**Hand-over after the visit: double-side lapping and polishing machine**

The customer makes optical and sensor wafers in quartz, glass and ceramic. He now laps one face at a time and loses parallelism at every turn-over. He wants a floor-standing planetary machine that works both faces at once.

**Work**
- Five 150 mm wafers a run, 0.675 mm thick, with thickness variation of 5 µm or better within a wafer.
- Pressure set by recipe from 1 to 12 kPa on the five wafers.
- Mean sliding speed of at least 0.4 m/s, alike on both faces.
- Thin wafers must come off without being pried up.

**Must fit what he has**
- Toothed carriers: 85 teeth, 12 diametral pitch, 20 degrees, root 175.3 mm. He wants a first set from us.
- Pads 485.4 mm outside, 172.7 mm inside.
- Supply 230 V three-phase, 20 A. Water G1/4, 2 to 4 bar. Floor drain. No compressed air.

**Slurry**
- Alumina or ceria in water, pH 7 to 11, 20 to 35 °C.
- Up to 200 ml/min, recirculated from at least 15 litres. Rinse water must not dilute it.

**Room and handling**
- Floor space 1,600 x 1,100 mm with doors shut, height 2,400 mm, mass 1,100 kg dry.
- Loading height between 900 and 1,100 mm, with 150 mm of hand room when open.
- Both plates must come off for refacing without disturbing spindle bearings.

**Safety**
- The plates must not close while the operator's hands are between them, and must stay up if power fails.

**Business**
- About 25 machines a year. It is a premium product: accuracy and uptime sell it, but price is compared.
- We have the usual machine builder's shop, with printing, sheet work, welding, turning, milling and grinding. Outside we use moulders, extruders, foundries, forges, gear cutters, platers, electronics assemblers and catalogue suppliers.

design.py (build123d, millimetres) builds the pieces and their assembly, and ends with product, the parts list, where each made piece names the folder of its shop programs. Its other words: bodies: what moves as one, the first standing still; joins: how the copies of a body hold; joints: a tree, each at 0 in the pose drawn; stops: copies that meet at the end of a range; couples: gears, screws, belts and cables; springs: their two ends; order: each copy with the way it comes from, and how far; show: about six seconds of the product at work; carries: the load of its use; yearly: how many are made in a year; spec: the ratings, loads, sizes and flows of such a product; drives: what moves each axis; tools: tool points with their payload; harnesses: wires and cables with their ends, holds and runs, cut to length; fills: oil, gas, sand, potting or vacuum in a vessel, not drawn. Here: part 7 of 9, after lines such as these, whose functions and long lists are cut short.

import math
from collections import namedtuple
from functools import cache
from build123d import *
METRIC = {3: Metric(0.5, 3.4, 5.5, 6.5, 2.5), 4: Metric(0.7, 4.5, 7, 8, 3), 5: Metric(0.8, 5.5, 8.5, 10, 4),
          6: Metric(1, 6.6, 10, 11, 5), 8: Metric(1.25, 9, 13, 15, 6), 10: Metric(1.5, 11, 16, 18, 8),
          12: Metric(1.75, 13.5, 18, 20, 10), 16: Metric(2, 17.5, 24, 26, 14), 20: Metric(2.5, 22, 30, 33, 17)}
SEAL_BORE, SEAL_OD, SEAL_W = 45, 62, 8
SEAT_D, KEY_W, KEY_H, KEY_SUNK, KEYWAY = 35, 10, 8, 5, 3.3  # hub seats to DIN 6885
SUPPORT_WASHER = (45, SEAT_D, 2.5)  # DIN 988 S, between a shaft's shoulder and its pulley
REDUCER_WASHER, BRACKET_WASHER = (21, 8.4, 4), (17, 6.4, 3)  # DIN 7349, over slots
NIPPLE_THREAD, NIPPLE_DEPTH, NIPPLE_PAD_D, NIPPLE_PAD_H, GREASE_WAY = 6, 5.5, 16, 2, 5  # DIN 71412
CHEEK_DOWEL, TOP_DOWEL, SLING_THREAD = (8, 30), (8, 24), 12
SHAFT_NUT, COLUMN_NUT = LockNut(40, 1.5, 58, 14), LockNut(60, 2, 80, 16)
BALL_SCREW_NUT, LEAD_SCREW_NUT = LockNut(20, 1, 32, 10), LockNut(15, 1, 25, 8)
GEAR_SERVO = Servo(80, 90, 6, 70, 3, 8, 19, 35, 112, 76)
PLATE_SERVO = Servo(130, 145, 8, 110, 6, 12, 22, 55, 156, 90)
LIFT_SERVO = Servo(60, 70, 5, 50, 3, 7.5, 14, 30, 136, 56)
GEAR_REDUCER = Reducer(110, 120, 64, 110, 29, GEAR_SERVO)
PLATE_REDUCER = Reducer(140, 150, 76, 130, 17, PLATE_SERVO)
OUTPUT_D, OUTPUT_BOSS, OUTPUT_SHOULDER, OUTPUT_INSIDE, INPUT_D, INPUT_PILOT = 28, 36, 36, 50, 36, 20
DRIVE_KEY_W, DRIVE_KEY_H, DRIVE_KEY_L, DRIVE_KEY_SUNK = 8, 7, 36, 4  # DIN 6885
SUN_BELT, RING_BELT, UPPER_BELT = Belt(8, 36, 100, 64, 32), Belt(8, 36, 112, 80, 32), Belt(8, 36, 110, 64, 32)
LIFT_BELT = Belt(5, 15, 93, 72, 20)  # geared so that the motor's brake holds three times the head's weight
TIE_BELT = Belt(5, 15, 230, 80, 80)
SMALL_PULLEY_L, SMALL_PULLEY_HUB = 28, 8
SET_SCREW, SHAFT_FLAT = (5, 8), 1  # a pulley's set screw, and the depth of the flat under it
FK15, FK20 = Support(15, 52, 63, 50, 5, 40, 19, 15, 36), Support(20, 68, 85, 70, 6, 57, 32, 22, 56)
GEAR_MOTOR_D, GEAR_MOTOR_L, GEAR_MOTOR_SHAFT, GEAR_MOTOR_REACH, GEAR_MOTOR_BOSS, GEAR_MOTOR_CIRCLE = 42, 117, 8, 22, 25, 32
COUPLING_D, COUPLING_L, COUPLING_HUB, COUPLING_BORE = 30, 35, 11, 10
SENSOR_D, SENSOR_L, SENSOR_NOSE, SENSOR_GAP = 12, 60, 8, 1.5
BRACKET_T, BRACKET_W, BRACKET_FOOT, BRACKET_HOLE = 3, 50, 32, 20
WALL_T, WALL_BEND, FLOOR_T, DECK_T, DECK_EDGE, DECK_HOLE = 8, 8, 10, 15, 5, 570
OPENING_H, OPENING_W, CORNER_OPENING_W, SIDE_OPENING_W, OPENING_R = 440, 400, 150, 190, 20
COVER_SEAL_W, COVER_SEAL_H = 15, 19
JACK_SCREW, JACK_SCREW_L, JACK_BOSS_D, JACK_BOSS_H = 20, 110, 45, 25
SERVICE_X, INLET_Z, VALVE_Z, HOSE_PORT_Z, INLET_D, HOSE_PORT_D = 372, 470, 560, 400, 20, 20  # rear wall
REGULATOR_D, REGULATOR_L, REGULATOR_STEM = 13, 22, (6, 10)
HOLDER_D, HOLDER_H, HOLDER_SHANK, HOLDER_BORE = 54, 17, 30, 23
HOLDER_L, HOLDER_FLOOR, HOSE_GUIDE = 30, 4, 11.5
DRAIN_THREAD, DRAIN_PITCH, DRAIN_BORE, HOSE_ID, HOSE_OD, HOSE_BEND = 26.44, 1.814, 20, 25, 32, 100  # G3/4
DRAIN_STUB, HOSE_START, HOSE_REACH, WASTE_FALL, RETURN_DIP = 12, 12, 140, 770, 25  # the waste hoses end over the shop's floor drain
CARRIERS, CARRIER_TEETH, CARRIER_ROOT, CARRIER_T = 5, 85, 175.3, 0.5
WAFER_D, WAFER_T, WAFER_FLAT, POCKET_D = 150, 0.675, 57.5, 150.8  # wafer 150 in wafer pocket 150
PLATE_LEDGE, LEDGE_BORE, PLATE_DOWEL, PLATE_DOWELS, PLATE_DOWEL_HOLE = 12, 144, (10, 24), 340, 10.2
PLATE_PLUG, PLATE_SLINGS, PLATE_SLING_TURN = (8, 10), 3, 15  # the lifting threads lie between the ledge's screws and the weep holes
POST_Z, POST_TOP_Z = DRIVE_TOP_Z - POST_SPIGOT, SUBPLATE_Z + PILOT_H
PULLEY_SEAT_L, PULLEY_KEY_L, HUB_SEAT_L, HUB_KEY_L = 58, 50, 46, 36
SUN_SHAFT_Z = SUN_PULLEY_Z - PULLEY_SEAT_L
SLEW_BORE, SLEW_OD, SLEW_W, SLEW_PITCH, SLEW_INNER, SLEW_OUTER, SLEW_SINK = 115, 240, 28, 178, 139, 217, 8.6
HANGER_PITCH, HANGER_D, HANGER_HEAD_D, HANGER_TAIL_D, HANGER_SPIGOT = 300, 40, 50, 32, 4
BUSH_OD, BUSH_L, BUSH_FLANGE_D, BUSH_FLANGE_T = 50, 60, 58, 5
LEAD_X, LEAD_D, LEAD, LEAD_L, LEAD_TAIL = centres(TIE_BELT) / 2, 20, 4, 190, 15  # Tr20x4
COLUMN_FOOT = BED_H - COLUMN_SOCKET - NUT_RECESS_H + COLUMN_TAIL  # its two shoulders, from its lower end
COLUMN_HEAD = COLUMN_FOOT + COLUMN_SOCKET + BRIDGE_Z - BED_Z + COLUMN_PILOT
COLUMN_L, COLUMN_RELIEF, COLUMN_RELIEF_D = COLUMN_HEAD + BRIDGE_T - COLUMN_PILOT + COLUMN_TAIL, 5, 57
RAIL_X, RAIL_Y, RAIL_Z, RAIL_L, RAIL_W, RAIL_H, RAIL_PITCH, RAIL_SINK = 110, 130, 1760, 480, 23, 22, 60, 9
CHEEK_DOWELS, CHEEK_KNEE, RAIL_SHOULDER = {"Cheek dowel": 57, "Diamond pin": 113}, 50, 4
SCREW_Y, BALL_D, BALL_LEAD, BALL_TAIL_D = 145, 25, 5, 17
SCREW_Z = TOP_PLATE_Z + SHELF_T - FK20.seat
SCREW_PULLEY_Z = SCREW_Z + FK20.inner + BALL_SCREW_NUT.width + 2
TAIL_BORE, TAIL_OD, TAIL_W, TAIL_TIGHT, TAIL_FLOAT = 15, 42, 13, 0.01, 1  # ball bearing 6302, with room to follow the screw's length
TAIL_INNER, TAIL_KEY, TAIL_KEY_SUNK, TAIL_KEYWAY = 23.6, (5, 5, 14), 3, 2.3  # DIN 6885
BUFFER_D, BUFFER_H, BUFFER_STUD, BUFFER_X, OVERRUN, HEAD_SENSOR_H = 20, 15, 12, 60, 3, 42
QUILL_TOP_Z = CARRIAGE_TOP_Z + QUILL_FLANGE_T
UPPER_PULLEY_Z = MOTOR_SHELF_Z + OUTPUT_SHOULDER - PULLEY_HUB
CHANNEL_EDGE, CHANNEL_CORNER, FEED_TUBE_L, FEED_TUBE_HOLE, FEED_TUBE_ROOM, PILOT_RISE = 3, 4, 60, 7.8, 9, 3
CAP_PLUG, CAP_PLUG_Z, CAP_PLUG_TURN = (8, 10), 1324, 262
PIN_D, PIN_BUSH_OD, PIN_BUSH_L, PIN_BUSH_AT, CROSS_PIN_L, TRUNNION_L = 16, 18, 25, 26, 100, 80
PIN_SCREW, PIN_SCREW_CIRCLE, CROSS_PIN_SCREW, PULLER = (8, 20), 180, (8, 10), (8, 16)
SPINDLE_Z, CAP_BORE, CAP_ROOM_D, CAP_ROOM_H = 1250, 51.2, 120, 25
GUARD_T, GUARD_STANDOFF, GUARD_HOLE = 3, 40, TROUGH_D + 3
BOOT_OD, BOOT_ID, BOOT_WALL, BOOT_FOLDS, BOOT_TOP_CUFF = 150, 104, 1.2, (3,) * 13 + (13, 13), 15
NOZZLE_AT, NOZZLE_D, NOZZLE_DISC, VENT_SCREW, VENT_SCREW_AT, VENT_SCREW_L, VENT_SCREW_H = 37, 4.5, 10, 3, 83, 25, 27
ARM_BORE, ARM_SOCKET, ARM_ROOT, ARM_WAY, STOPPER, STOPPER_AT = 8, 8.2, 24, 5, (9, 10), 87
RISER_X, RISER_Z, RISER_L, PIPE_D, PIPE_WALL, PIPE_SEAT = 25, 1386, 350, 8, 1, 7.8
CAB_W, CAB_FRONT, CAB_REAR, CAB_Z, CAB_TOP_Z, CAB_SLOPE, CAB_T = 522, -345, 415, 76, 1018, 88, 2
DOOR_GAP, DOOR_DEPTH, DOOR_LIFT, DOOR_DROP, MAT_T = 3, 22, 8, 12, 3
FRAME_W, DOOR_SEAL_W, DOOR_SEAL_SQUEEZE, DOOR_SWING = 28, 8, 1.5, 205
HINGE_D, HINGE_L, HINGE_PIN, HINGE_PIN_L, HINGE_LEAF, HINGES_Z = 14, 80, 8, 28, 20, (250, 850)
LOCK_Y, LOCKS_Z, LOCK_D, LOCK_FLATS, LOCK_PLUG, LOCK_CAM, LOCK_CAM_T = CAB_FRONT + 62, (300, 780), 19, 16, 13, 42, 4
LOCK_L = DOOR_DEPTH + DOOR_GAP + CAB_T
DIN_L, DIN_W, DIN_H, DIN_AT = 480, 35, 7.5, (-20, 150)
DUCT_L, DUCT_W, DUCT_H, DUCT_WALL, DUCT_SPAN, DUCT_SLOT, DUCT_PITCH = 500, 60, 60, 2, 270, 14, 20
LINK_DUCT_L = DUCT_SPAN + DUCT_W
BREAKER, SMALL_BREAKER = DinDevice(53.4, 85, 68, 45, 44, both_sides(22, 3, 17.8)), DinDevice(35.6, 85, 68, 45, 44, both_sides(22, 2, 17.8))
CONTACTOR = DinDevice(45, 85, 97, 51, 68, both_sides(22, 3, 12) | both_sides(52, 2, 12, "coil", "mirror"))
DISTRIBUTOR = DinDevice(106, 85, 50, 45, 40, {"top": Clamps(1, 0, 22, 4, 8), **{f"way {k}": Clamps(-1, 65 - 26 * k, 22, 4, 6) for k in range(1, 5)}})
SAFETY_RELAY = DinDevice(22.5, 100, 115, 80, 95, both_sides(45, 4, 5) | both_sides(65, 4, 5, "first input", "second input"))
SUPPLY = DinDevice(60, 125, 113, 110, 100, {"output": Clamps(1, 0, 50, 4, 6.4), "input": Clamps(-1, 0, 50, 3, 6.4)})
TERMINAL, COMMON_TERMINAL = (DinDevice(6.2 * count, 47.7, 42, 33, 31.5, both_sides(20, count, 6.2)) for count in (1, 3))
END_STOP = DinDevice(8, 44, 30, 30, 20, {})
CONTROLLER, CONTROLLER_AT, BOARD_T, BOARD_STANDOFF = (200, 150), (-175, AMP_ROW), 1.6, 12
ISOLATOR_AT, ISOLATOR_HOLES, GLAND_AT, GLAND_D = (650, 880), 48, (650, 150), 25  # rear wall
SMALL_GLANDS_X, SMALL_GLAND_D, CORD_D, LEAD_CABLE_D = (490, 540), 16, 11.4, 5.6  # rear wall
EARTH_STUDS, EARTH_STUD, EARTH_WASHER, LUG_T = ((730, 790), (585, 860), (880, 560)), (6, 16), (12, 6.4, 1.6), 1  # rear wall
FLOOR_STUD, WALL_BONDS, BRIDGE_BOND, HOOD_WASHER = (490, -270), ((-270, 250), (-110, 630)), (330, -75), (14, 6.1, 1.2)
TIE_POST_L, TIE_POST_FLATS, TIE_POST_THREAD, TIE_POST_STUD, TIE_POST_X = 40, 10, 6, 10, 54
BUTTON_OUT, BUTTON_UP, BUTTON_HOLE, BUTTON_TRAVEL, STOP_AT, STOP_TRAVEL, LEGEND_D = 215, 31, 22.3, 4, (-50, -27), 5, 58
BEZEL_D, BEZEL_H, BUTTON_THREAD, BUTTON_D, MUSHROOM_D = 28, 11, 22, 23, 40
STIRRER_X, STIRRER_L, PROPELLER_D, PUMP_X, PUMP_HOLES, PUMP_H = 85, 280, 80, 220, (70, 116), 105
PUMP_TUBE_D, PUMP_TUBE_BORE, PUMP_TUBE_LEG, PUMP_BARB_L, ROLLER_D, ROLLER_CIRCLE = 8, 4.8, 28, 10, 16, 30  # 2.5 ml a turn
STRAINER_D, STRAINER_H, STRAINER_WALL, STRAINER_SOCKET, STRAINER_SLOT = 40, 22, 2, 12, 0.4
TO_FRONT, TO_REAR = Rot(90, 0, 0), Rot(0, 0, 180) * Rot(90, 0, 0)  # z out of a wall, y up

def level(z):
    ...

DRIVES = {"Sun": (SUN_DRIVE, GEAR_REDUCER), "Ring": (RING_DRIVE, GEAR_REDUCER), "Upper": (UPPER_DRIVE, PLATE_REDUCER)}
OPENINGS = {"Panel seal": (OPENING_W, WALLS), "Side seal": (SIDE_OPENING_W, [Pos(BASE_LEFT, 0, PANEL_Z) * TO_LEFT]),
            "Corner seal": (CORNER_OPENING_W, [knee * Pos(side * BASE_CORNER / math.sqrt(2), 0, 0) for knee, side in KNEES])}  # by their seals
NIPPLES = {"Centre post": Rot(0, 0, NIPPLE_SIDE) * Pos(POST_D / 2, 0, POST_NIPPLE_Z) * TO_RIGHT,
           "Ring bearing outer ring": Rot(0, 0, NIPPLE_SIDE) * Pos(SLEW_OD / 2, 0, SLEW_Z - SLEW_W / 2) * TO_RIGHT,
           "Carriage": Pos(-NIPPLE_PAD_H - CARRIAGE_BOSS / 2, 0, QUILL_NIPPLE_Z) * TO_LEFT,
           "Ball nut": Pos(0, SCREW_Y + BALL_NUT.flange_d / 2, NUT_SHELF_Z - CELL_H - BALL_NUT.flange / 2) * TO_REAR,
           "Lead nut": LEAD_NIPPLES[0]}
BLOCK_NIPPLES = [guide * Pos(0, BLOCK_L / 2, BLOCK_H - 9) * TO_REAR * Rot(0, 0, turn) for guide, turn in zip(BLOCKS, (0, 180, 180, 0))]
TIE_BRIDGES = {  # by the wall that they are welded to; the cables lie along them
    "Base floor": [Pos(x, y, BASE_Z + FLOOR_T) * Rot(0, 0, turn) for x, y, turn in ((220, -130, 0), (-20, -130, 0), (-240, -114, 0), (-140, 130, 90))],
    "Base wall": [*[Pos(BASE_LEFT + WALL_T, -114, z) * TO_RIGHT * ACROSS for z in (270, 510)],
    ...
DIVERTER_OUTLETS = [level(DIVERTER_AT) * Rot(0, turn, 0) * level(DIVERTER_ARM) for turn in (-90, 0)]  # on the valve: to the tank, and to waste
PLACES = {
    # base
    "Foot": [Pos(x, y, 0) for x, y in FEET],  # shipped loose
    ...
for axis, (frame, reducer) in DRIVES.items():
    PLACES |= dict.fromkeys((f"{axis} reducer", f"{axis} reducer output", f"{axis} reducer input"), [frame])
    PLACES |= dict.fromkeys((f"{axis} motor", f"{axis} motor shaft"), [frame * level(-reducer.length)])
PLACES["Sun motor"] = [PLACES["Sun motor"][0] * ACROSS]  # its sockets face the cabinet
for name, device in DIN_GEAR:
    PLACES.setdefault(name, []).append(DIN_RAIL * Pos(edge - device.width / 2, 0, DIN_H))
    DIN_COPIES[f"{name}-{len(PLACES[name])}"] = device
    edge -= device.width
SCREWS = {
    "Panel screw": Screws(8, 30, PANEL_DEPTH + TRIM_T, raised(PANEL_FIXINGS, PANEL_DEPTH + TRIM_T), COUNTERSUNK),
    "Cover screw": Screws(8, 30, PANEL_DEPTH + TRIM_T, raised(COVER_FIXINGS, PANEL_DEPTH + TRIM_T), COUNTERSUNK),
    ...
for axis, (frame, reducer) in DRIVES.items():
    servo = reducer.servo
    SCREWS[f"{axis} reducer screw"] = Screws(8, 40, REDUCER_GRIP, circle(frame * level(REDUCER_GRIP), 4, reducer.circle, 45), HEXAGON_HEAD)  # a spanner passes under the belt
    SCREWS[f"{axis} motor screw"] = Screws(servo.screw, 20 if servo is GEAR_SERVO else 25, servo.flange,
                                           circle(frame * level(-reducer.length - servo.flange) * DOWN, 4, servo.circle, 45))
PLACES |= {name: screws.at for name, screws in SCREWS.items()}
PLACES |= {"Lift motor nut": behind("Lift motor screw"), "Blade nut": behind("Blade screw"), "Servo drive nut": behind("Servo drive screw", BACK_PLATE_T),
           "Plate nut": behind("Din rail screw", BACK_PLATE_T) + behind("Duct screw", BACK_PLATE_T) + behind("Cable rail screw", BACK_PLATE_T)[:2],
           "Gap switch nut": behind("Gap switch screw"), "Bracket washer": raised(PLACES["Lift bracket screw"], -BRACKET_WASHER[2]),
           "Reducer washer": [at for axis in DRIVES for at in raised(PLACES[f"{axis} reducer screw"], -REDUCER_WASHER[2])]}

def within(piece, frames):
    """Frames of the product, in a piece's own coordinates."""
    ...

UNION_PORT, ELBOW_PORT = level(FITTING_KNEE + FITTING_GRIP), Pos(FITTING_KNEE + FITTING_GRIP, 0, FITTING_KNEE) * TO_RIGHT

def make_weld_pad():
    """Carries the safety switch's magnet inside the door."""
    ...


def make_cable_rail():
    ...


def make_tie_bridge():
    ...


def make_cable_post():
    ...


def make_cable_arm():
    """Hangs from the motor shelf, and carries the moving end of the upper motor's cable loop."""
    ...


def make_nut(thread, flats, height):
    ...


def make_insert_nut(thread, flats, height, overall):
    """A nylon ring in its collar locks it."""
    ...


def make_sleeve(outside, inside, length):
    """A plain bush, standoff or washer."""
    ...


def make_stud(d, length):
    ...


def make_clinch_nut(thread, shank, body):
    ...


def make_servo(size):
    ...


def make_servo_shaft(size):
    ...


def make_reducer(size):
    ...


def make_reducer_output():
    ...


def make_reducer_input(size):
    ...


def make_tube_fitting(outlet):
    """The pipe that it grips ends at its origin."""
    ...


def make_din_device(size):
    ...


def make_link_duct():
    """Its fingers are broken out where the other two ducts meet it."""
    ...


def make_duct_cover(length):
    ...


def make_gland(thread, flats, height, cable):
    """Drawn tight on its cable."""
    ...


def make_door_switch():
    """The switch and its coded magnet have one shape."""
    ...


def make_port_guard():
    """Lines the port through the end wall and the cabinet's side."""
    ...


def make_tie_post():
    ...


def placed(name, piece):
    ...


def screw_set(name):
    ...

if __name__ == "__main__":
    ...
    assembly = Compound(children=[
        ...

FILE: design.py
        *placed("Tube union", make_tube_fitting(UNION_PORT)),  # Tube union
        *placed("Tube elbow", make_tube_fitting(ELBOW_PORT)),  # Tube elbow
        *placed("Sun reducer", make_reducer(GEAR_REDUCER)),  # Sun reducer
        *placed("Sun reducer output", make_reducer_output()),  # Sun reducer output
        *placed("Sun reducer input", make_reducer_input(GEAR_REDUCER)),  # Sun reducer input
        *placed("Sun motor", make_servo(GEAR_SERVO)),  # Sun motor
        *placed("Sun motor shaft", make_servo_shaft(GEAR_SERVO)),  # Sun motor shaft
        *placed("Ring reducer", make_reducer(GEAR_REDUCER)),  # Ring reducer
        *placed("Ring reducer output", make_reducer_output()),  # Ring reducer output
        *placed("Ring reducer input", make_reducer_input(GEAR_REDUCER)),  # Ring reducer input
        *placed("Ring motor", make_servo(GEAR_SERVO)),  # Ring motor
        *placed("Ring motor shaft", make_servo_shaft(GEAR_SERVO)),  # Ring motor shaft
        *placed("Upper reducer", make_reducer(PLATE_REDUCER)),  # Upper reducer
        *placed("Upper reducer output", make_reducer_output()),  # Upper reducer output
        *placed("Upper reducer input", make_reducer_input(PLATE_REDUCER)),  # Upper reducer input
        *placed("Upper motor", make_servo(PLATE_SERVO)),  # Upper motor
        *placed("Upper motor shaft", make_servo_shaft(PLATE_SERVO)),  # Upper motor shaft
        *placed("End stop", make_din_device(END_STOP)),  # End stop
        *placed("Main breaker", make_din_device(BREAKER)),  # Main breaker
        *placed("Control breaker", make_din_device(SMALL_BREAKER)),  # Control breaker
        *placed("Contactor", make_din_device(CONTACTOR)),  # Contactor
        *placed("Safety relay", make_din_device(SAFETY_RELAY)),  # Safety relay
        *placed("Power supply", make_din_device(SUPPLY)),  # Power supply
        *placed("Terminal", make_din_device(TERMINAL)),  # Terminal
        *placed("Earth terminal", make_din_device(TERMINAL)),  # Earth terminal
        *placed("Small gland", make_gland(SMALL_GLAND_D, 19, 25, LEAD_CABLE_D)),  # Small gland
        *placed("Small gland nut", make_nut(SMALL_GLAND_D, 22, 5)),  # Small gland nut
        *placed("Earth stud", make_stud(*EARTH_STUD)),  # Earth stud
        *placed("Earth washer", make_sleeve(*EARTH_WASHER)),  # Earth washer
        *placed("Earth nut", make_nut(6, 10, 5.2)),  # Earth nut
        *placed("Door switch", make_door_switch()),  # Door switch
        *placed("Door switch nut", make_clinch_nut(4, 5.4, 7.9)),  # Door switch nut
        *placed("Door magnet", make_door_switch()),  # Door magnet
        *placed("Weld pad", make_weld_pad()),  # Weld pad
        *placed("Duct cover", make_duct_cover(DUCT_L)),  # Duct cover
        *placed("Link duct", make_link_duct()),  # Link duct
        *placed("Link duct cover", make_duct_cover(LINK_DUCT_L)),  # Link duct cover
        *placed("Distribution block", make_din_device(DISTRIBUTOR)),  # Distribution block
        *placed("Common terminal", make_din_device(COMMON_TERMINAL)),  # Common terminal
        *placed("Cable rail", make_cable_rail()),  # Cable rail
        *placed("Tie bridge", make_tie_bridge()),  # Tie bridge
        *placed("Cable post", make_cable_post()),  # Cable post
        *placed("Cable arm", make_cable_arm()),  # Cable arm
        *placed("Tie post", make_tie_post()),  # Tie post
        *placed("Port guard", make_port_guard()),  # Port guard
        *screw_set("Panel screw"),  # Panel screw
        *screw_set("Cover screw"),  # Cover screw
        *screw_set("Guard screw"),  # Guard screw
        *screw_set("Sun gear screw"),  # Sun gear screw
        *screw_set("End screw"),  # End screw
        *screw_set("Arm screw"),  # Arm screw
        *screw_set("Bed screw"),  # Bed screw
        *screw_set("Pan screw"),  # Pan screw
        *screw_set("Hanger top screw"),  # Hanger top screw
        *screw_set("Hanger foot screw"),  # Hanger foot screw
        *screw_set("Post screw"),  # Post screw
        *screw_set("Subplate screw"),  # Subplate screw
        *screw_set("Lower plate screw"),  # Lower plate screw
        *screw_set("Drip skirt screw"),  # Drip skirt screw
        *screw_set("Ring bearing screw"),  # Ring bearing screw
        *screw_set("Ring pulley screw"),  # Ring pulley screw
        *screw_set("Tube screw"),  # Tube screw
        *screw_set("Bowl screw"),  # Bowl screw
        *screw_set("Ring gear screw"),  # Ring gear screw
        *screw_set("Wiper screw"),  # Wiper screw
        *screw_set("Blade screw"),  # Blade screw
        *screw_set("Tension screw"),  # Tension screw
        *screw_set("Tension block screw"),  # Tension block screw
        *screw_set("Lead support screw"),  # Lead support screw
        *screw_set("Lead nut screw"),  # Lead nut screw
        *screw_set("Gear motor screw"),  # Gear motor screw
        *screw_set("Gear bracket screw"),  # Gear bracket screw
        *screw_set("Ring sensor screw"),  # Ring sensor screw
        *screw_set("Head sensor screw"),  # Head sensor screw
        *screw_set("Cheek screw"),  # Cheek screw
        *screw_set("Top plate screw"),  # Top plate screw
        *screw_set("Rail screw"),  # Rail screw
        *screw_set("Block screw"),  # Block screw
        *screw_set("Quill screw"),  # Quill screw
        *screw_set("Cell screw"),  # Cell screw
        *screw_set("Ball nut screw"),  # Ball nut screw
        *screw_set("Support screw"),  # Support screw
        *screw_set("Lift motor screw"),  # Lift motor screw
        *screw_set("Lift bracket screw"),  # Lift bracket screw
        *screw_set("Cleat screw"),  # Cleat screw
        *screw_set("Hood screw"),  # Hood screw
        *screw_set("Hood cover screw"),  # Hood cover screw
        *screw_set("Quill cap screw"),  # Quill cap screw
        *screw_set("Brake screw"),  # Brake screw
        *screw_set("Gap magnet screw"),  # Gap magnet screw
        *screw_set("Gap switch screw"),  # Gap switch screw
        *screw_set("Gap bracket screw"),  # Gap bracket screw
        *screw_set("Housing screw"),  # Housing screw
        *screw_set("Upper plate screw"),  # Upper plate screw
        *screw_set("Trough screw"),  # Trough screw
        *screw_set("Upright screw"),  # Upright screw
        *screw_set("Feed block screw"),  # Feed block screw
        *screw_set("Cabinet screw"),  # Cabinet screw
        *screw_set("Mounting screw"),  # Mounting screw
        *screw_set("Din rail screw"),  # Din rail screw
        *screw_set("Duct screw"),  # Duct screw
        *screw_set("Cable rail screw"),  # Cable rail screw
        *screw_set("Cable post screw"),  # Cable post screw
        *screw_set("Cable arm screw"),  # Cable arm screw
        *screw_set("Door switch screw"),  # Door switch screw
        *screw_set("Magnet screw"),  # Magnet screw
        *screw_set("Servo drive screw"),  # Servo drive screw
        *screw_set("Controller screw"),  # Controller screw
        *screw_set("Board screw"),  # Board screw
        *screw_set("Isolator screw"),  # Isolator screw
        *screw_set("Valve screw"),  # Valve screw
        *screw_set("Tray screw"),  # Tray screw
        *screw_set("Pump screw"),  # Pump screw
        *screw_set("Earth screw"),  # Earth screw
        *placed("Lift motor nut", make_insert_nut(5, 8, 4.7, 6.2)),  # Lift motor nut
        *placed("Blade nut", make_insert_nut(4, 7, 3.2, 5)),  # Blade nut
        *placed("Gap switch nut", make_insert_nut(4, 7, 3.2, 5)),  # Gap switch nut
        *placed("Plate nut", make_clinch_nut(5, 6.4, 8.7)),  # Plate nut
        *placed("Servo drive nut", make_clinch_nut(4, 5.4, 7.9)),  # Servo drive nut
        *placed("Hood washer", make_sleeve(*HOOD_WASHER)),  # Hood washer
        *placed("Reducer washer", make_sleeve(*REDUCER_WASHER)),  # Reducer washer
        *placed("Bracket washer", make_sleeve(*BRACKET_WASHER)),  # Bracket washer
        *screw_set("Sun reducer screw"),  # Sun reducer screw
        *screw_set("Sun motor screw"),  # Sun motor screw
        *screw_set("Ring reducer screw"),  # Ring reducer screw
        *screw_set("Ring motor screw"),  # Ring motor screw
        *screw_set("Upper reducer screw"),  # Upper reducer screw
        *screw_set("Upper motor screw"),  # Upper motor screw
    ])


# ================================================================ The product: pieces
BLUE, BLACK, BRIGHT, POLISHED, ZINC, OXIDE = "#86abc2 paint", "black paint", "polished aluminium", "stainless steel", "zinc steel", "blackened steel"
STEEL, SHEET, C45, STAINLESS, ACID_PROOF = "mild steel S235", "steel DC01", "steel C45", "stainless steel 304", "stainless steel 316"
ALLOY, CAST_ALLOY, IRON, BEARING_STEEL = "aluminium 6061-T6", "aluminium A356", "cast iron", "bearing steel 100Cr6"
SHAFT_STEEL = "stainless steel 17-4PH"  # bought aged to H1025
FERRITIC = "stainless steel 430"  # grows with warmth as grey iron does, so that the upper plate stays flat


def made(material, finish, *names, **more):
    return {name: {"folder": name.lower().replace(" ", "_"), "material": material, "finish": finish, **more} for name in names}


def bought(title, material, finish, grams=None, threads=(), **more):
    return {"bought": title, "material": material, "finish": finish,
            **more} | ({"grams": grams} if grams else {}) | ({"threads": list(threads)} if threads else {})


def point(frame):
    return [round(value, 4) for value in frame.position]


def way(frame):
    return [round(value, 6) for value in frame.z_axis.direction]


def thread(male, d, pitch, start, end, at=(Location(),)):
    return [{"male": male, "d": d, "pitch": pitch, "from": point(frame * level(start)), "to": point(frame * level(end))} for frame in at]


def nut_thread(d, pitch, height):
    return thread(False, d, pitch, 0, height)


def tapped(piece, name, depth, only=slice(None)):
    screws = SCREWS[name]
    return thread(False, screws.size, METRIC[screws.size].pitch, -screws.grip, -screws.grip - depth, within(piece, screws.at[only]))


def nipple_thread(piece, at):
    return thread(False, NIPPLE_THREAD, 1, 0, -NIPPLE_DEPTH - 2, within(piece, [at]))


def lock_nut(size):
    return bought(f"precision lock nut M{size.thread}x{size.pitch}", C45, OXIDE, threads=nut_thread(size.thread, size.pitch, size.width))


def unit(title, material, finish, parts):
    """The pieces of one bought unit, each with its grams, or its grams and threads."""
    return {name: bought(title, material, finish, *(data if isinstance(data, tuple) else (data,))) for name, data in parts.items()}


def servo_axis(axis, motor, grams):
    size = DRIVES[axis][1]
    holes = tapped(f"{axis} reducer", f"{axis} reducer screw", 16) + tapped(f"{axis} reducer", f"{axis} motor screw", 15)
    return (unit(f"cycloidal reducer {size.ratio}:1, flange {size.square}, servo adapter with clamp hub", IRON, "grey paint",
                 {f"{axis} reducer": (grams[0], holes), f"{axis} reducer output": (900, tapped("Sun reducer output", "End screw", 22, slice(3, 4))),
                  f"{axis} reducer input": 400})
            | unit(motor, ALLOY, "black paint", {f"{axis} motor": grams[1], f"{axis} motor shaft": grams[2]}))


def timing_belt(belt, ends="endless", cord="carbon"):
    return bought(f"timing belt {belt.pitch}M, {belt.width} wide, {ends}, {belt.teeth * belt.pitch} long, {cord} cord",
                  "rubber PU", "black rubber", flexible=True)


BARREL_THREAD, RING_THREAD = thread(True, BUTTON_THREAD, 1.5, 0, -16), thread(False, BUTTON_THREAD, 1.5, 0, -15)
PUSH_BUTTON, STOP_BUTTON = "industrial push button 22 mm, momentary, raised, 1 NO + 1 NC, 24 V", "emergency stop button 22 mm, 40 mm head, twist release, 2 NC, 24 V"
MAIN_SWITCH, CAM_LOCK, SIDE_SPRAY = "rotary isolator switch 3-pole 230 V 25 A", "cam lock 19 x 27, cam 40, keyed alike", "hand spray with deck holder, 4 bar"
LEAD_SET = f"lead screw Tr{LEAD_D}x{LEAD} with bronze flange nut, end machined"
SLURRY_PUMP = "peristaltic pump with gear motor 24 V 20 W, 100 rpm, 250 ml/min"
FILTER_FAN, OUTLET_FILTER = "filter fan 148 with brushless motor 24 V 6 W, 55 m3/h", "outlet filter 148"
GEAR_MOTOR_HOLES = tapped("Ring lift motor", "Gear motor screw", 8, slice(4))
SET_SCREW_HOLE = [level(SMALL_PULLEY_HUB / 2) * TO_REAR]

PIECES = {
    **made(STEEL, BLUE, "Base floor", "Base wall", "End wall", "Deck", "Jack boss", "Panel spacer", "Tray arm", "Plate boss"),
    **made(SHEET, BLUE, "Access panel", "Side cover", "Hood front", "Hood back", "Hood top", "Hood cover",
           "Cabinet shell", "Cabinet back", "Cabinet side", "Side stiffener", "Top stiffener", "Door frame", "Door", "Weld pad", "Tank tray", "Tie bridge",
           "Drip edge"),

    **made(CAST_ALLOY, BLUE, "Drain pan", "Splash ring"),
    **made(CAST_ALLOY, "dark grey paint", "Ring bowl"),
    **made(IRON, BLACK, "Bed", "Carriage", "Centre post"),
    **made(IRON, "ground steel", "Lower plate", "Upper plate"),
    **made(IRON, OXIDE, "Sun gear"),
    **made(STEEL, BLACK, "Column", threads=thread(True, COLUMN_NUT.thread, COLUMN_NUT.pitch, 0, COLUMN_FOOT - COLUMN_RELIEF)
           + thread(True, COLUMN_NUT.thread, COLUMN_NUT.pitch, COLUMN_L, COLUMN_HEAD + COLUMN_RELIEF)),
    **made(STEEL, BLACK, "Bridge"),
    **made("aluminium 5052-H32", BLACK, "Plate guard"),
    **made(ALLOY, "aluminium", "Foot", "Lift plate", "Ring pulley", "Cheek", "Top plate", "Hood cleat"),
    **made(ALLOY, BRIGHT, "Trim washer", "Gimbal housing", "Hub cap"),
    **made(STEEL, ZINC, "Drive plate", "Motor shelf", "Stop sleeve", "Tension block", "Ring tube", "Gear motor bracket",
           "Lift motor bracket", "Ring sensor bracket", "Head sensor bracket", "Gap switch bracket"),
    **made(STEEL, ZINC, "Cable rail", "Cable post", "Cable arm"),
    **made(C45, "chrome", "Hanger", "Quill"),
    **made(SHAFT_STEEL, POLISHED, "Sun shaft", threads=thread(True, SHAFT_NUT.thread, SHAFT_NUT.pitch, PULLEY_SEAT_L, POST_Z - SUN_SHAFT_Z - 1)),
    **made(SHAFT_STEEL, POLISHED, "Spindle", threads=thread(True, SHAFT_NUT.thread, SHAFT_NUT.pitch, UPPER_PULLEY_Z - SPINDLE_Z, QUILL_TOP_Z - SPINDLE_Z + 1)),
    **made(STAINLESS, POLISHED, "End washer", "Lower subplate", "Drip skirt", "Sun hub", "Ring gear", "Quill cap", "Gimbal ring"),
    **made(FERRITIC, POLISHED, "Upper subplate", "Slurry trough"),
    **made(STAINLESS, POLISHED, "Tube shield", "Wiper holder", "Wiper strip", "Upright stay"),
    **made(SHAFT_STEEL, POLISHED, "Feed arm", "Arm extension"),
    **made(ACID_PROOF, POLISHED, "Drip nozzle", "Riser pipe", "Suction pipe"),
    **made(ACID_PROOF, OXIDE, "Feed block"),
    **made("rubber PU", "#dcae8e rubber", "Lower pad", "Upper pad"),
    **made("G10 laminate", "#d2a984 plastic", "Carrier"),
    **made("phenolic laminate", "#b0451c plastic", "Upright"),
    **made("acetal (POM)", "black plastic", "Boot collar"),
    **made("rubber NBR", "black rubber", "Top mat"),
    **made("rubber EPDM", "white rubber", "Surround gasket"),
    **made("rubber EPDM", "black rubber", "Wiper blade"),
    **made("PC", "#25272a plastic", "Fascia"),
    **made("PET", "clear", "Keypad membrane"),
    **made("acrylic", "#3a2f1c plastic", "Display window"),
    **made("PP", "white plastic", "Tank lid"),
    **made("galvanised steel DX51D", ZINC, "Mounting plate"),
    **made("FR4", "green plastic", "Controller board", "Function board", "Number board"),
    # fasteners and seals
    **{name: {"bought": f"{screws.standard} M{screws.size}x{screws.length}", "finish": POLISHED} for name, screws in SCREWS.items()},
    "Jack screw": {"bought": f"ISO4017 M{JACK_SCREW}x{JACK_SCREW_L}"}, "Jack nut": {"bought": f"ISO4035 M{JACK_SCREW}"},
    "Pulley set screw": {"bought": "ISO4026 M{}x{}".format(*SET_SCREW)}, "Pin set screw": {"bought": "ISO4026 M{}x{}".format(*PIN_SCREW)},
    "Arm nut": {"bought": "ISO4032 M3", "finish": POLISHED}, "Hood cover nut": {"bought": "CLINCH M5"},
    **dict.fromkeys(("Panel standoff", "Controller standoff"), {"bought": f"STANDOFF M3x{BOARD_STANDOFF}"}),
    "Cross pin": {"bought": f"ISO2338 {PIN_D}x{CROSS_PIN_L}", "material": STAINLESS, "finish": POLISHED},
    "Trunnion pin": bought(f"parallel pin with pulling thread, ISO 8733, {PIN_D} m6 x {TRUNNION_L}", STAINLESS, POLISHED,
                           threads=thread(False, PULLER[0], METRIC[PULLER[0]].pitch, TRUNNION_L, TRUNNION_L - PULLER[1])),
    "Plate dowel": {"bought": "ISO2338 {}x{}".format(*PLATE_DOWEL), "material": STAINLESS, "finish": POLISHED},
    "Plate plug": {"bought": "ISO4026 M{}x{}".format(*PLATE_PLUG), "material": STAINLESS, "finish": POLISHED},  # keeps slurry out of a lifting thread
    "Cap plug": {"bought": "ISO4026 M{}x{}".format(*CAP_PLUG), "material": STAINLESS, "finish": POLISHED},
    "Cheek dowel": {"bought": "ISO2338 {}x{}".format(*CHEEK_DOWEL)}, "Top dowel": {"bought": "ISO2338 {}x{}".format(*TOP_DOWEL)},
    "Diamond pin": bought("hardened diamond locating pin {} x {}, shank m6, head f7".format(*CHEEK_DOWEL), BEARING_STEEL, "ground steel"),
    "Cross pin screw": {"bought": "ISO4026 M{}x{}".format(*CROSS_PIN_SCREW)}, "Tension nut": {"bought": "ISO4032 M6"},
    "Lift motor nut": {"bought": "ISO7040 M5", "finish": POLISHED}, **dict.fromkeys(("Blade nut", "Gap switch nut"), {"bought": "ISO10511 M4", "finish": POLISHED}),
    "Plate nut": {"bought": "CLINCH M5"}, "Servo drive nut": {"bought": "CLINCH M4"},
    "Lock washer": bought("wedge lock washer pair M10", ACID_PROOF, POLISHED),
    "Support washer": bought("hardened support washer DIN 988 S, {1} x {0} x {2}".format(*SUPPORT_WASHER), C45, "ground steel"),
    "Reducer washer": bought("heavy washer M8, DIN 7349", STAINLESS, POLISHED), "Bracket washer": bought("heavy washer M6, DIN 7349", STAINLESS, POLISHED),
    "Contact washer": bought("toothed contact washer M8", C45, ZINC),
    "Hood washer": bought("toothed contact washer M6", STAINLESS, POLISHED),  # bites through the coat, and earths the hood to the bridge
    "Column nut": lock_nut(COLUMN_NUT), "Shaft nut": lock_nut(SHAFT_NUT), "Lead lock nut": lock_nut(LEAD_SCREW_NUT), "Screw lock nut": lock_nut(BALL_SCREW_NUT),
    "Pulley key": bought(f"parallel key DIN 6885 A {KEY_W} x {KEY_H} x {PULLEY_KEY_L}", C45, "bright steel"),
    "Drive key": bought(f"parallel key DIN 6885 A {DRIVE_KEY_W} x {DRIVE_KEY_H} x {DRIVE_KEY_L}", C45, "bright steel"),
    "Brake key": bought("parallel key DIN 6885 A {} x {} x {}".format(*TAIL_KEY), C45, "bright steel"),
    "Hub key": bought(f"parallel key DIN 6885 A {KEY_W} x {KEY_H} x {HUB_KEY_L}", ACID_PROOF, POLISHED),
    "Guard standoff": bought(f"hexagon standoff M5 x {GUARD_STANDOFF}, male and female", STAINLESS, POLISHED,
                             threads=thread(True, 5, 0.8, 0, -8) + thread(False, 5, 0.8, GUARD_STANDOFF, GUARD_STANDOFF - 10)),
    "Vent screw": bought(f"thumb screw M3 x {VENT_SCREW_L}", STAINLESS, OXIDE, threads=thread(True, 3, 0.5, 0, -VENT_SCREW_L)),
    "Arm stopper": bought("rubber stopper {} x {}".format(*STOPPER), "rubber EPDM", "black rubber"),
    "Shaft seal": bought(f"radial shaft seal {SEAL_BORE} x {SEAL_OD} x {SEAL_W}", "rubber FKM", "black rubber", 22),
    "Deck caulk": bought("bead of silicone sealant", "silicone", "white rubber"),
    "Column caulk": bought("ring of silicone sealant", "silicone", "white rubber"),
    "Bed caulk": bought("bead of black silicone sealant", "silicone", "black rubber"),
    "Door seal": bought(f"self-adhesive EPDM sponge strip {DOOR_SEAL_W} x {DOOR_GAP + DOOR_SEAL_SQUEEZE}", "foam", "black rubber"),
    **{name: bought(f"self-adhesive EPDM sponge strip {COVER_SEAL_W} x {COVER_SEAL_H}, {2 * (width + OPENING_H)} long", "foam", "black rubber")
       for name, (width, _) in OPENINGS.items()},
    "Hose grommet": bought(f"rubber grommet for a hole of {HOSE_PORT_D}", "rubber EPDM", "black rubber"),
    "Boot": bought(f"round bellows {BOOT_ID} x {BOOT_OD}, stroke 200, with cuffs", "rubber EPDM", "#2b2b2b rubber", flexible=True),
    **{name: bought(f"worm-drive hose clamp {span}", STAINLESS, finish)
       for name, span, finish in (("Drain clamp", "25-40", POLISHED), ("Upper boot clamp", "90-110", OXIDE), ("Lower boot clamp", "100-120", OXIDE))},
    "Buffer": bought(f"rubber buffer {BUFFER_D} x {BUFFER_H} with stud M6", "rubber NR", "black rubber", 10, thread(True, 6, 1, 0, -BUFFER_STUD)),
    # bearings, guides and screws
    **unit("taper roller bearing 32008, 40 x 68 x 19", BEARING_STEEL, "ground steel",
           {"Sun bearing cup": 89, "Sun bearing cone": 181, "Spindle bearing cup": 89, "Spindle bearing cone": 181}),
    **unit("crossed roller bearing with bolt holes, 115 x 240 x 28, sealed", BEARING_STEEL, "ground steel",
           {"Ring bearing outer ring": (3971, nipple_thread("Ring bearing outer ring", NIPPLES["Ring bearing outer ring"])),
            "Ring bearing inner ring": (2829, tapped("Ring bearing inner ring", "Ring pulley screw", SLEW_W))}),
    **unit(f"sealed ball bearing 6302 2RS, {TAIL_BORE} x {TAIL_OD} x {TAIL_W}", BEARING_STEEL, "ground steel",
           {"Tail bearing outer ring": 58, "Tail bearing inner ring": 24}),  # its seals keep out the screw brake's dust
    "Guide bush": bought(f"flanged sintered bush {HANGER_D} x {BUSH_OD} x {BUSH_L}", "sintered bronze", "bronze"),
    "Grease ring": bought("Nilos grease ring for 32008", "galvanised steel DX51D", ZINC),
    "Grease nipple": bought("grease nipple M6, DIN 71412 A, straight", STEEL, ZINC, 3, thread(True, NIPPLE_THREAD, 1, 0, -NIPPLE_DEPTH)),
    "Block nipple": bought("grease nipple M6, DIN 71412 C, 90 degrees", STEEL, ZINC, 9, thread(True, NIPPLE_THREAD, 1, 0, -NIPPLE_DEPTH)),
    # A bronze strip under a sintered layer that is filled with PTFE
    "Gimbal bush": bought(f"PTFE-lined wrapped bush {PIN_D} x {PIN_BUSH_OD} x {PIN_BUSH_L}", "sintered bronze", "bronze"),
    **unit(f"profile rail and carriage size 25, {RAIL_L} long, with wipers", BEARING_STEEL, "ground steel",
           {"Guide rail": 1540, "Guide block": (510, tapped("Guide block", "Block screw", 8, slice(4)) + nipple_thread("Guide block", BLOCK_NIPPLES[0]))}),
    **unit(f"ball screw and nut {BALL_D} x {BALL_LEAD}, ends machined", BEARING_STEEL, "bright steel",
           {"Ball screw": (2100, thread(True, BALL_SCREW_NUT.thread, BALL_SCREW_NUT.pitch, SCREW_Z - SCREW_PULLEY_Z, 2 - FK20.inner)),
            "Ball nut": (368, nipple_thread("Ball nut", NIPPLES["Ball nut"]))}),
    "Lead screw": bought(LEAD_SET, C45, "bright steel", 530,
                         thread(True, LEAD_SCREW_NUT.thread, LEAD_SCREW_NUT.pitch, -FK15.inner - LEAD_SCREW_NUT.width - 2, 2 - FK15.inner)),
    "Lead nut": bought(LEAD_SET, "phosphor bronze", "bronze", 330, nipple_thread("Lead nut", NIPPLES["Lead nut"])),
    **unit("fixed support bearing unit FK20", C45, OXIDE, {"Screw support": 641, "Screw support bearing": 123}),
    **unit("fixed support bearing unit FK15", C45, OXIDE, {"Lead support": 228, "Lead support bearing": 37}),
    # motors, reducers and belts
    **servo_axis("Sun", "AC servo motor 230 V 750 W, 2.39 N m, 3000 rpm, flange 80, with encoder", (5200, 2088, 312)),
    **servo_axis("Ring", "AC servo motor 230 V 750 W, 2.39 N m, 3000 rpm, flange 80, with encoder", (5200, 2088, 312)),
    **servo_axis("Upper", "AC servo motor 230 V 1500 W, 7.16 N m, 2000 rpm, flange 130, with encoder", (10500, 5829, 690)),
    **unit("AC servo motor 230 V 400 W, 1.27 N m, 3000 rpm, flange 60, with encoder and 24 V spring brake 1.3 N m", ALLOY,
           "black paint", {"Lift motor": 1357, "Lift motor shaft": 203}),
    **unit(f"spring-applied brake 4 N m, 24 V 20 W, bore {TAIL_BORE} with keyway, with friction flange and lead", STEEL, OXIDE,
           {"Screw brake": 1020, "Screw brake rotor": 80}),
    **unit("planetary gear motor 42 mm, 24 V 40 W, 60 rpm, 4.5 N m, with spring brake across its terminals", STEEL, ZINC,
           {"Ring lift motor": (890, GEAR_MOTOR_HOLES), "Ring lift motor shaft": 12}),
    **unit("planetary gear motor 42 mm, 24 V 40 W, 400 rpm, 0.8 N m", STEEL, ZINC, {"Stirrer motor": (690, GEAR_MOTOR_HOLES), "Stirrer motor shaft": 12}),
    "Coupling": bought(f"jaw coupling {COUPLING_D} x {COUPLING_L} with clamp hubs, bores {GEAR_MOTOR_SHAFT} and {COUPLING_BORE}", ALLOY, "aluminium", 50),
    "Stirrer coupling": bought(f"rigid one-piece clamp coupling {COUPLING_D} x {COUPLING_L}, bores {GEAR_MOTOR_SHAFT} and {COUPLING_BORE}", STAINLESS, POLISHED),
    "Drive pulley": bought(f"timing pulley 8M, {SUN_BELT.small} teeth, flanged, bore {OUTPUT_D} with keyway", C45, OXIDE),
    "Shaft pulley": bought(f"timing pulley 8M, {SUN_BELT.large} teeth, bore {SEAT_D} with keyway", IRON, OXIDE),
    **{name: bought(f"timing pulley 5M, {teeth} teeth, flanged, bore {hole}", ALLOY, "aluminium",
                    threads=thread(False, 5, 0.8, hole / 2 + 9.5, hole / 2, SET_SCREW_HOLE))
       for name, teeth, hole in (("Tie pulley", TIE_BELT.large, LEAD_D), ("Screw pulley", LIFT_BELT.large, BALL_TAIL_D),
                                 ("Lift pulley", LIFT_BELT.small, LIFT_SERVO.shaft))},
    # The ring belt runs round the centre post: it is changed through the bed's bore, with lower plate, ring bowl and tube shields lifted off.
    "Sun belt": timing_belt(SUN_BELT), "Ring belt": timing_belt(RING_BELT), "Upper belt": timing_belt(UPPER_BELT),
    "Lift belt": timing_belt(LIFT_BELT),
    "Tie belt": timing_belt(TIE_BELT, "with pin joint", "steel"),  # it runs round the centre post and both lead screws, and is closed in place
    # water, slurry and the work
    "Wafer": bought(f"quartz wafer {WAFER_D}", "quartz glass", "#e6bfa4 clear", prop=True),
    "Feed tube": bought(f"soft PU tube {PIPE_D} x {PIPE_WALL}, {FEED_TUBE_L} long", "rubber PU", "white rubber"),
    "Sprayer": bought(SIDE_SPRAY, "ABS", "white plastic", 90),
    "Sprayer holder": bought(SIDE_SPRAY, "ABS", "chrome", 25, thread(True, HOLDER_SHANK, 1.5, 0, -HOLDER_L)),
    "Sprayer nut": bought(SIDE_SPRAY, "ABS", "white plastic", 4, nut_thread(HOLDER_SHANK, 1.5, 6)),
    **unit("bulkhead union G1/4 with two push-in outlets", "brass CW617N", "nickel",
           {"Water inlet": (110, thread(True, INLET_D, 1.5, 0, -22) + thread(False, 13.16, 1.337, 14, 2)), "Inlet nut": (8, nut_thread(INLET_D, 1.5, 5))}),
    "Rinse valve": bought("solenoid valve 3/2 with isolating diaphragm, 4 bar, 24 V 5 W", "PP", "black plastic", 210, tapped("Rinse valve", "Valve screw", 8)),
    "Flow regulator": bought(f"plug-in flow regulator 0.5 l/min, non-return, for tube {REGULATOR_STEM[0]}", "acetal (POM)", "white plastic"),
    "Drain barb": bought(f"hose barb G3/4 to {HOSE_ID}", "PP", "white plastic", threads=thread(True, DRAIN_THREAD, DRAIN_PITCH, 0, -DRAIN_STUB)),
    "Drain diverter": bought("three-way ball valve G3/4, full bore, with spring-return actuator 24 V 5 W", "PVC", "grey plastic", 520,
                             thread(True, DRAIN_THREAD, DRAIN_PITCH, 0, -DRAIN_STUB) + thread(False, DRAIN_THREAD, DRAIN_PITCH, 0, -DRAIN_STUB - 2, DIVERTER_OUTLETS)),
    "Drain hose": bought(f"hose {HOSE_ID} x {HOSE_OD}", "rubber EPDM", "black rubber"),
    "Waste hose": bought(f"waste hose {HOSE_ID} x {HOSE_OD}", "rubber EPDM", "black rubber"),
    "Tube union": bought(f"push-in union for tube {PIPE_D}", "PP", "white plastic"),
    "Tube elbow": bought(f"push-in elbow for tube {PIPE_D}", "PP", "white plastic"),
    "Slurry tank": bought("rectangular tank, 18 litres", "HDPE", "white plastic"),
    "Suction strainer": bought(f"push-on suction strainer for tube {PIPE_D}, slots {STRAINER_SLOT}", "PP", "white plastic"),
    "Stirrer": bought(f"propeller stirrer {PROPELLER_D}, shaft {COUPLING_BORE} x {STIRRER_L}", ACID_PROOF, POLISHED),
    **unit(SLURRY_PUMP, "PA6-GF30", "grey plastic", {"Pump": 1300, "Pump rotor": 60}),
    "Pump tube": bought(SLURRY_PUMP, "rubber EPDM", "black rubber", 5, tube=PUMP_TUBE_D), "Pump cover": bought(SLURRY_PUMP, "PC", "clear", 25),
    # cabinet fittings and electrics
    "Hinge pin half": bought(f"weld-on lift-off hinge {HINGE_D} x {HINGE_L}, half with pin", STEEL, BLUE, 76),
    "Hinge socket half": bought(f"weld-on lift-off hinge {HINGE_D} x {HINGE_L}, half with socket", STEEL, BLUE, 53),
    **unit(CAM_LOCK, "zinc", "chrome",
           {"Lock barrel": (26, thread(True, LOCK_D, 1, 0, 1 - LOCK_L)), "Lock plug": 26, "Lock cam": 14, "Lock nut": (3, nut_thread(LOCK_D, 1, 3))}),
    **{f"{colour} key": bought(f"sealed tactile key switch 12 x 12 with {colour.lower()} cap, 24 V", "ABS", f"{shade} plastic", 2)
       for colour, shade in (("White", "#ecebe4"), ("Yellow", "#ecd13c"), ("Red", "#d23a2c"), ("Green", "#2f9e62"))},
    "Display": bought("graphic display module 256 x 64 with backlight, 5 V 2 W", "FR4", "green plastic", 110),
    "Button barrel": bought(PUSH_BUTTON, "PA6", "black plastic", 10, BARREL_THREAD),
    "Button contacts": bought(PUSH_BUTTON, "PA6", "grey plastic", 20, RING_THREAD),
    "Hand button": bought(PUSH_BUTTON, "PA6", "white plastic", 6), "Reset button": bought(PUSH_BUTTON, "PA6", "#9aa0a4 plastic", 6),
    "Stop barrel": bought(STOP_BUTTON, "PA6", "black plastic", 14, BARREL_THREAD),
    "Stop contacts": bought(STOP_BUTTON, "PA6", "grey plastic", 38, RING_THREAD),
    "Stop button": bought(STOP_BUTTON, "PA6", "#8e1820 plastic", 14),
    "Stop legend": bought(f"yellow backing disc {LEGEND_D} for a 22 mm hole", "PVC", "#ecd13c plastic"),
    "Isolator plate": bought(MAIN_SWITCH, "PA6", "#ecd13c plastic", 25), "Isolator knob": bought(MAIN_SWITCH, "PA6", "red plastic", 18),
    "Isolator body": bought(MAIN_SWITCH, "PA6-GF30", "grey plastic", 140, tapped("Isolator body", "Isolator screw", 12)),
    **unit("cable gland M25", "PA6", "grey plastic", {"Mains gland": (18, thread(True, GLAND_D, 1.5, 0, -10)), "Gland nut": (2, nut_thread(GLAND_D, 1.5, 5))}),
    "Filter fan": bought(FILTER_FAN, "ABS", "light grey plastic", 480), "Fan rotor": bought(FILTER_FAN, "PA6-GF30", "black plastic", 70),
    "Outlet filter": bought(OUTLET_FILTER, "ABS", "light grey plastic", 160),
    "Fan mat": bought(FILTER_FAN, "foam", "white rubber", 5), "Outlet mat": bought(OUTLET_FILTER, "foam", "white rubber", 5),
    "Din rail": bought(f"top-hat rail {DIN_W} x {DIN_H}, {DIN_L} long", "galvanised steel DX51D", ZINC),
    **dict.fromkeys(("Wire duct", "Duct cover"), bought(f"slotted wiring duct {DUCT_W} x {DUCT_H} with cover, {DUCT_L} long", "PVC", "grey plastic")),
    **dict.fromkeys(("Link duct", "Link duct cover"), bought(f"slotted wiring duct {DUCT_W} x {DUCT_H} with cover, {LINK_DUCT_L} long", "PVC", "grey plastic")),
    **unit("cable gland M16", "PA6", "grey plastic",
           {"Small gland": (7, thread(True, SMALL_GLAND_D, 1.5, 0, -10)), "Small gland nut": (1, nut_thread(SMALL_GLAND_D, 1.5, 5))}),
    "Port guard": bought(f"edge protector strip for a wall of {WALL_T + CAB_T}", "rubber EPDM", "black rubber"),
    "Tie post": bought(f"hexagon standoff M{TIE_POST_THREAD} x {TIE_POST_L}", STEEL, ZINC, threads=thread(True, TIE_POST_THREAD, 1, 0, -TIE_POST_STUD)),
    "Earth stud": {"bought": "STUD M{}x{}".format(*EARTH_STUD)}, "Earth washer": {"bought": "ISO7089 M6"},
    "Earth nut": {"bought": "ISO4032 M6"}, "Door switch nut": {"bought": "CLINCH M4"},
    **unit("coded magnetic safety switch for a door interlock, two reed contacts 24 V, with lead", "PA6-GF30",
           "red plastic", {"Door switch": 24, "Door magnet": 22}),
    **unit("coded magnetic safety switch, two reed contacts 24 V, with lead", "PA6-GF30", "red plastic", {"Gap switch": 24, "Gap magnet": 22}),
    **{name: bought(title, "PA6-GF30", f"{colour} plastic", grams) for name, title, colour, grams in (
        ("Main breaker", "circuit breaker 3-pole C20 230 V", "light grey", 330), ("Control breaker", "circuit breaker 2-pole C4 230 V", "light grey", 220),
        ("Contactor", "contactor 3-pole 25 A with double clamps and mirror contact, coil 24 V 6 W", "grey", 530),
        ("Safety relay", "safety relay, two channels, set for a stop circuit or two-hand control, 24 V 2 W", "yellow", 190),
        ("Power supply", "rail power supply 230 V to 24 V, 240 W", "grey", 1000), ("Terminal", "rail terminal 4 mm2", "grey", 9),
        ("Distribution block", "rail distribution block 4-pole 40 A", "light grey", 260),
        ("Common terminal", "rail terminal 4 mm2 with six joined clamps", "grey", 30),
        ("Earth terminal", "rail earth terminal 4 mm2", "green", 13), ("End stop", "screw end clamp for a top-hat rail", "grey", 8))},
    **{name: bought(f"servo drive 230 V for a motor of {watts} W, with braking resistor and safe torque off{more}", "aluminium A380", "dark grey plastic", grams)
       for name, watts, grams, more in (("Upper servo drive", 1500, 2100, ""), ("Gear servo drive", 750, 1600, ""),
                                        ("Lift servo drive", 400, 1000, " in two channels, with safe brake control 24 V 2 A"))},
    "Load cell": bought("ring load cell 5 kN, 2 mV/V", "alloy steel 42CrMo4", "nickel", 1100,
                        tapped("Load cell", "Cell screw", 13) + tapped("Load cell", "Ball nut screw", 13)),
    **unit("inductive sensor M12, 24 V, PNP, 4 mm on steel and aluminium alike", "brass C360", "nickel",
           dict.fromkeys(("Ring sensor", "Head sensor"), (28, thread(True, SENSOR_D, 1, 0, -SENSOR_NOSE - BRACKET_T)))
           | dict.fromkeys(("Ring sensor nut", "Head sensor nut"), (4, nut_thread(SENSOR_D, 1, 4)))),
}


# ================================================================ The product: bodies and joins
def copies(*names):
    """Every copy of each piece; a name with a number stands for that copy alone."""
    return [copy for name in names for copy in ([f"{name}-{k + 1}" for k in range(len(PLACES[name]))] if name in PLACES else [name])]


def some(name, first, last):
    return copies(name)[first - 1:last]


def frame_of(copy):
    name, number = copy.rsplit("-", 1)
    return PLACES[name][int(number) - 1]


def joined(how, host, *names):
    return [[copy, *copies(host), how] for copy in copies(*names)]


def tie_bridges(wall):
    return [copy for copy in copies("Tie bridge") if any(frame_of(copy) is frame for frame in TIE_BRIDGES[wall])]


def tensioner(k):
    return [f"Tension block-{k}", *some("Tension block screw", 2 * k - 1, 2 * k), f"Tension nut-{k}", f"Tension screw-{k}"]


def reducer_washers(k):
    return some("Reducer washer", 4 * k - 3, 4 * k)


STATIONS = range(1, CARRIERS + 1)
BUTTON_BODIES = {"left button": ("Hand button-1", "Button barrel-1", BUTTON_TRAVEL), "right button": ("Hand button-2", "Button barrel-2", BUTTON_TRAVEL),
                 "reset button": ("Reset button-1", "Button barrel-3", BUTTON_TRAVEL), "stop button": ("Stop button-1", "Stop barrel-1", STOP_TRAVEL)}
BODIES = {
    "frame": copies("Bed"),
    "sun": copies("Sun shaft", "Sun bearing cone", "Shaft nut-1", "Shaft pulley-1", "Pulley key-1", "Hub key", "Sun hub", "Sun gear", "Sun gear screw",
                  "Grease ring-1", "Support washer-1", "End washer-1", "End washer-2", "Lock washer-1", "Lock washer-2", "End screw-1", "End screw-2"),
    "ring lift": copies("Lift plate", "Guide bush", "Ring bearing outer ring", "Ring bearing screw", "Lead nut", "Lead nut screw",
                        "Ring reducer", "Ring reducer screw", "Ring motor", "Ring motor screw", "Ring belt",
                        "Grease nipple-2", "Grease nipple-5", "Grease nipple-6", *tensioner(2), *reducer_washers(2)),
    "ring": copies("Ring bearing inner ring", "Ring pulley", "Ring pulley screw", "Ring tube", "Tube screw", "Ring bowl",
                   "Bowl screw", "Ring gear", "Ring gear screw", "Wiper holder", "Wiper blade", "Wiper strip", "Wiper screw", "Blade screw", "Blade nut"),
    "left lead screw": copies("Lead screw-1", "Lead support bearing-1", "Lead lock nut-1", "Tie pulley-1",
                              "Pulley set screw-3", "Coupling-1", "Ring lift motor shaft"),
    "right lead screw": copies("Lead screw-2", "Lead support bearing-2", "Lead lock nut-2", "Tie pulley-2", "Pulley set screw-4"),
    "head": copies("Carriage", "Guide block", "Block screw", "Load cell", "Cell screw", "Ball nut", "Ball nut screw",
                   "Quill", "Quill screw", "Spindle bearing cup",
                   "Quill cap", "Quill cap screw", "Shaft seal-2", "Lower boot clamp", "Upper reducer", "Upper reducer screw",
                   "Upper motor", "Upper motor screw", "Upper belt",
                   "Feed block", "Feed block screw", "Feed arm", "Riser pipe", "Tube elbow-3", "Arm extension",
                   "Arm screw", "Arm nut", "Arm stopper", "Drip nozzle", "Vent screw",
                   "Motor shelf", "Shelf screw", "Cable arm", "Cable arm screw", "Tie post-3", "Tie post-4",
                   "Grease nipple-3", "Grease nipple-4", "Block nipple", "Gap magnet", "Gap magnet screw", *tensioner(3), *reducer_washers(3)),
    "ball screw": copies("Ball screw", "Screw support bearing", "Screw lock nut", "Screw pulley", "Pulley set screw-1", "Tail bearing inner ring",
                         "Brake key", "Screw brake rotor"),
    "lift motor": copies("Lift motor shaft", "Lift pulley", "Pulley set screw-2"),
    "spindle": copies("Spindle", "Spindle bearing cone", "Shaft nut-2", "Shaft pulley-2", "Pulley key-2", "End washer-3", "Lock washer-3", "End screw-3",
                      "Grease ring-2", "Support washer-2", "Cross pin", "Cross pin screw"),
    "gimbal": copies("Gimbal ring", "Gimbal bush"),
    "platen": copies("Gimbal housing", "Trunnion pin", "Pin set screw", "Hub cap", "Cap plug", "Upper subplate",
                     "Housing screw", "Upper plate", "Upper plate screw", "Upper pad",
                     "Slurry trough", "Trough screw", "Feed tube", "Upright", "Upright stay", "Upright screw", "Plate guard", "Guard standoff", "Guard screw"),
    **{f"{axis.lower()} reducer": copies(f"{axis} reducer output", f"Drive key-{k}", f"Drive pulley-{k}",
                                         f"End washer-{k + 3}", f"Lock washer-{k + 3}", f"End screw-{k + 3}") for k, axis in enumerate(DRIVES, 1)},
    **{f"{axis.lower()} motor": copies(f"{axis} motor shaft", f"{axis} reducer input") for axis in DRIVES},
    **{f"wafer {k}": [f"Wafer-{k}"] for k in STATIONS}, **{f"carrier {k}": [f"Carrier-{k}"] for k in STATIONS},
    "pump": copies("Pump rotor"), "stirrer": copies("Stirrer motor shaft", "Stirrer coupling", "Stirrer"),
    "fan": copies("Fan rotor"), "sprayer": copies("Sprayer"),
    "door": copies("Door", "Hinge socket half", "Lock barrel", "Lock nut", "Weld pad", "Door magnet", "Magnet screw",
                   "Earth stud-5", "Earth washer-5", "Earth nut-5"),
    "lower lock": ["Lock plug-1", "Lock cam-1"], "upper lock": ["Lock plug-2", "Lock cam-2"], "isolator": copies("Isolator knob"),
    **{name: [button] for name, (button, _, _) in BUTTON_BODIES.items()},
}

# All set screws, and the screws of pieces that turn, go in with medium thread locker.
JOINS = [
    *joined("weld", "Base floor", "Jack boss", "Base wall", "End wall"), *joined("weld", "Base wall", "End wall", "Deck"), *joined("weld", "End wall", "Deck"),
    *joined("weld", "Access panel-1", *some("Panel spacer", 1, 4)), *joined("weld", "Access panel-2", *some("Panel spacer", 5, 8)),
    *joined("weld", "Side cover", *some("Panel spacer", 9, 12)), *joined("weld", "End wall", "Drip edge"),
    *joined("weld", "Hood front", "Hood back", "Hood top"), *joined("weld", "Hood back", "Hood top"), *joined("press", "Hood back", "Hood cover nut"),
    *joined("weld", "Cabinet back", "Cabinet shell", "Cabinet side", "Door frame", "Hinge pin half"),
    *joined("weld", "Cabinet shell", "Cabinet side", "Door frame", "Top stiffener"), *joined("weld", "Cabinet side", "Plate boss", "Side stiffener"),
    *joined("weld", "Door", "Hinge socket half"), *joined("weld", "Tank tray", "Tray arm"),
    *[[screw, foot, "rests"] for screw, foot in zip(copies("Jack screw"), copies("Foot"))],
    *joined("press", "Centre post", "Sun bearing cup"), *joined("press", "Sun shaft", "Sun bearing cone-1"), *joined("press", "Lower subplate", "Shaft seal-1"),
    *joined("press", "Quill", "Spindle bearing cup"), *joined("press", "Spindle", "Spindle bearing cone-1", "Cross pin"),
    *joined("press", "Quill cap", "Shaft seal-2"),
    # Bought bushes and seals are drawn at their nominal sizes; their makers' oversize gives the interference
    *joined("press", "Lift plate", "Guide bush"), *joined("press", "Bridge", "Boot collar", "Tail bearing outer ring"),
    *joined("press", "Ball screw", "Tail bearing inner ring"),
    # Pins and dowels are m6 in reamed holes, and are only tapped in; a set screw holds each of the gimbal's three pins
    *joined("press", "Gimbal ring", "Gimbal bush"), *joined("press", "Gimbal housing", "Trunnion pin"),
    *joined("press", "Bridge", *CHEEK_DOWELS), *[[f"Top dowel-{k}", f"Cheek-{k}", "press"] for k in (1, 2)], *joined("press", "Lower subplate", "Plate dowel"),
    *joined("press", "Upper plate", "Feed tube"), *joined("press", "Slurry trough", "Feed tube"),
    *joined("solder", "Feed block", "Feed arm", "Riser pipe"), *joined("solder", "Feed arm", "Drip nozzle"), *joined("press", "Feed arm", "Arm stopper"),
    *joined("press", "Tank lid", "Suction pipe"), *joined("press", "Cabinet shell", "Panel standoff"), *joined("press", "Mounting plate", "Controller standoff"),
    *[join for axis in DRIVES for join in joined("clamp", f"{axis} motor shaft", f"{axis} reducer input")],
    *joined("clamp", "Coupling-1", "Ring lift motor shaft", "Lead screw-1"), *joined("clamp", "Stirrer coupling", "Stirrer motor shaft", "Stirrer"),
    # Push-in fittings grip by a collet and seal by an O-ring; hose and boot are stretched on and then clamped
    *joined("press", "Rinse valve", "Flow regulator"),
    *[join for k, copy in enumerate(copies("Drain hose", "Waste hose"), 1) for join in ([copy, f"Drain barb-{k}", "press"], [f"Drain clamp-{k}", copy, "clamp"])],
    *joined("press", "Suction pipe", "Tube union", "Suction strainer"), *joined("press", "Pump", *some("Tube elbow", 1, 2)),
    *joined("press", "Riser pipe", "Tube elbow-3"),
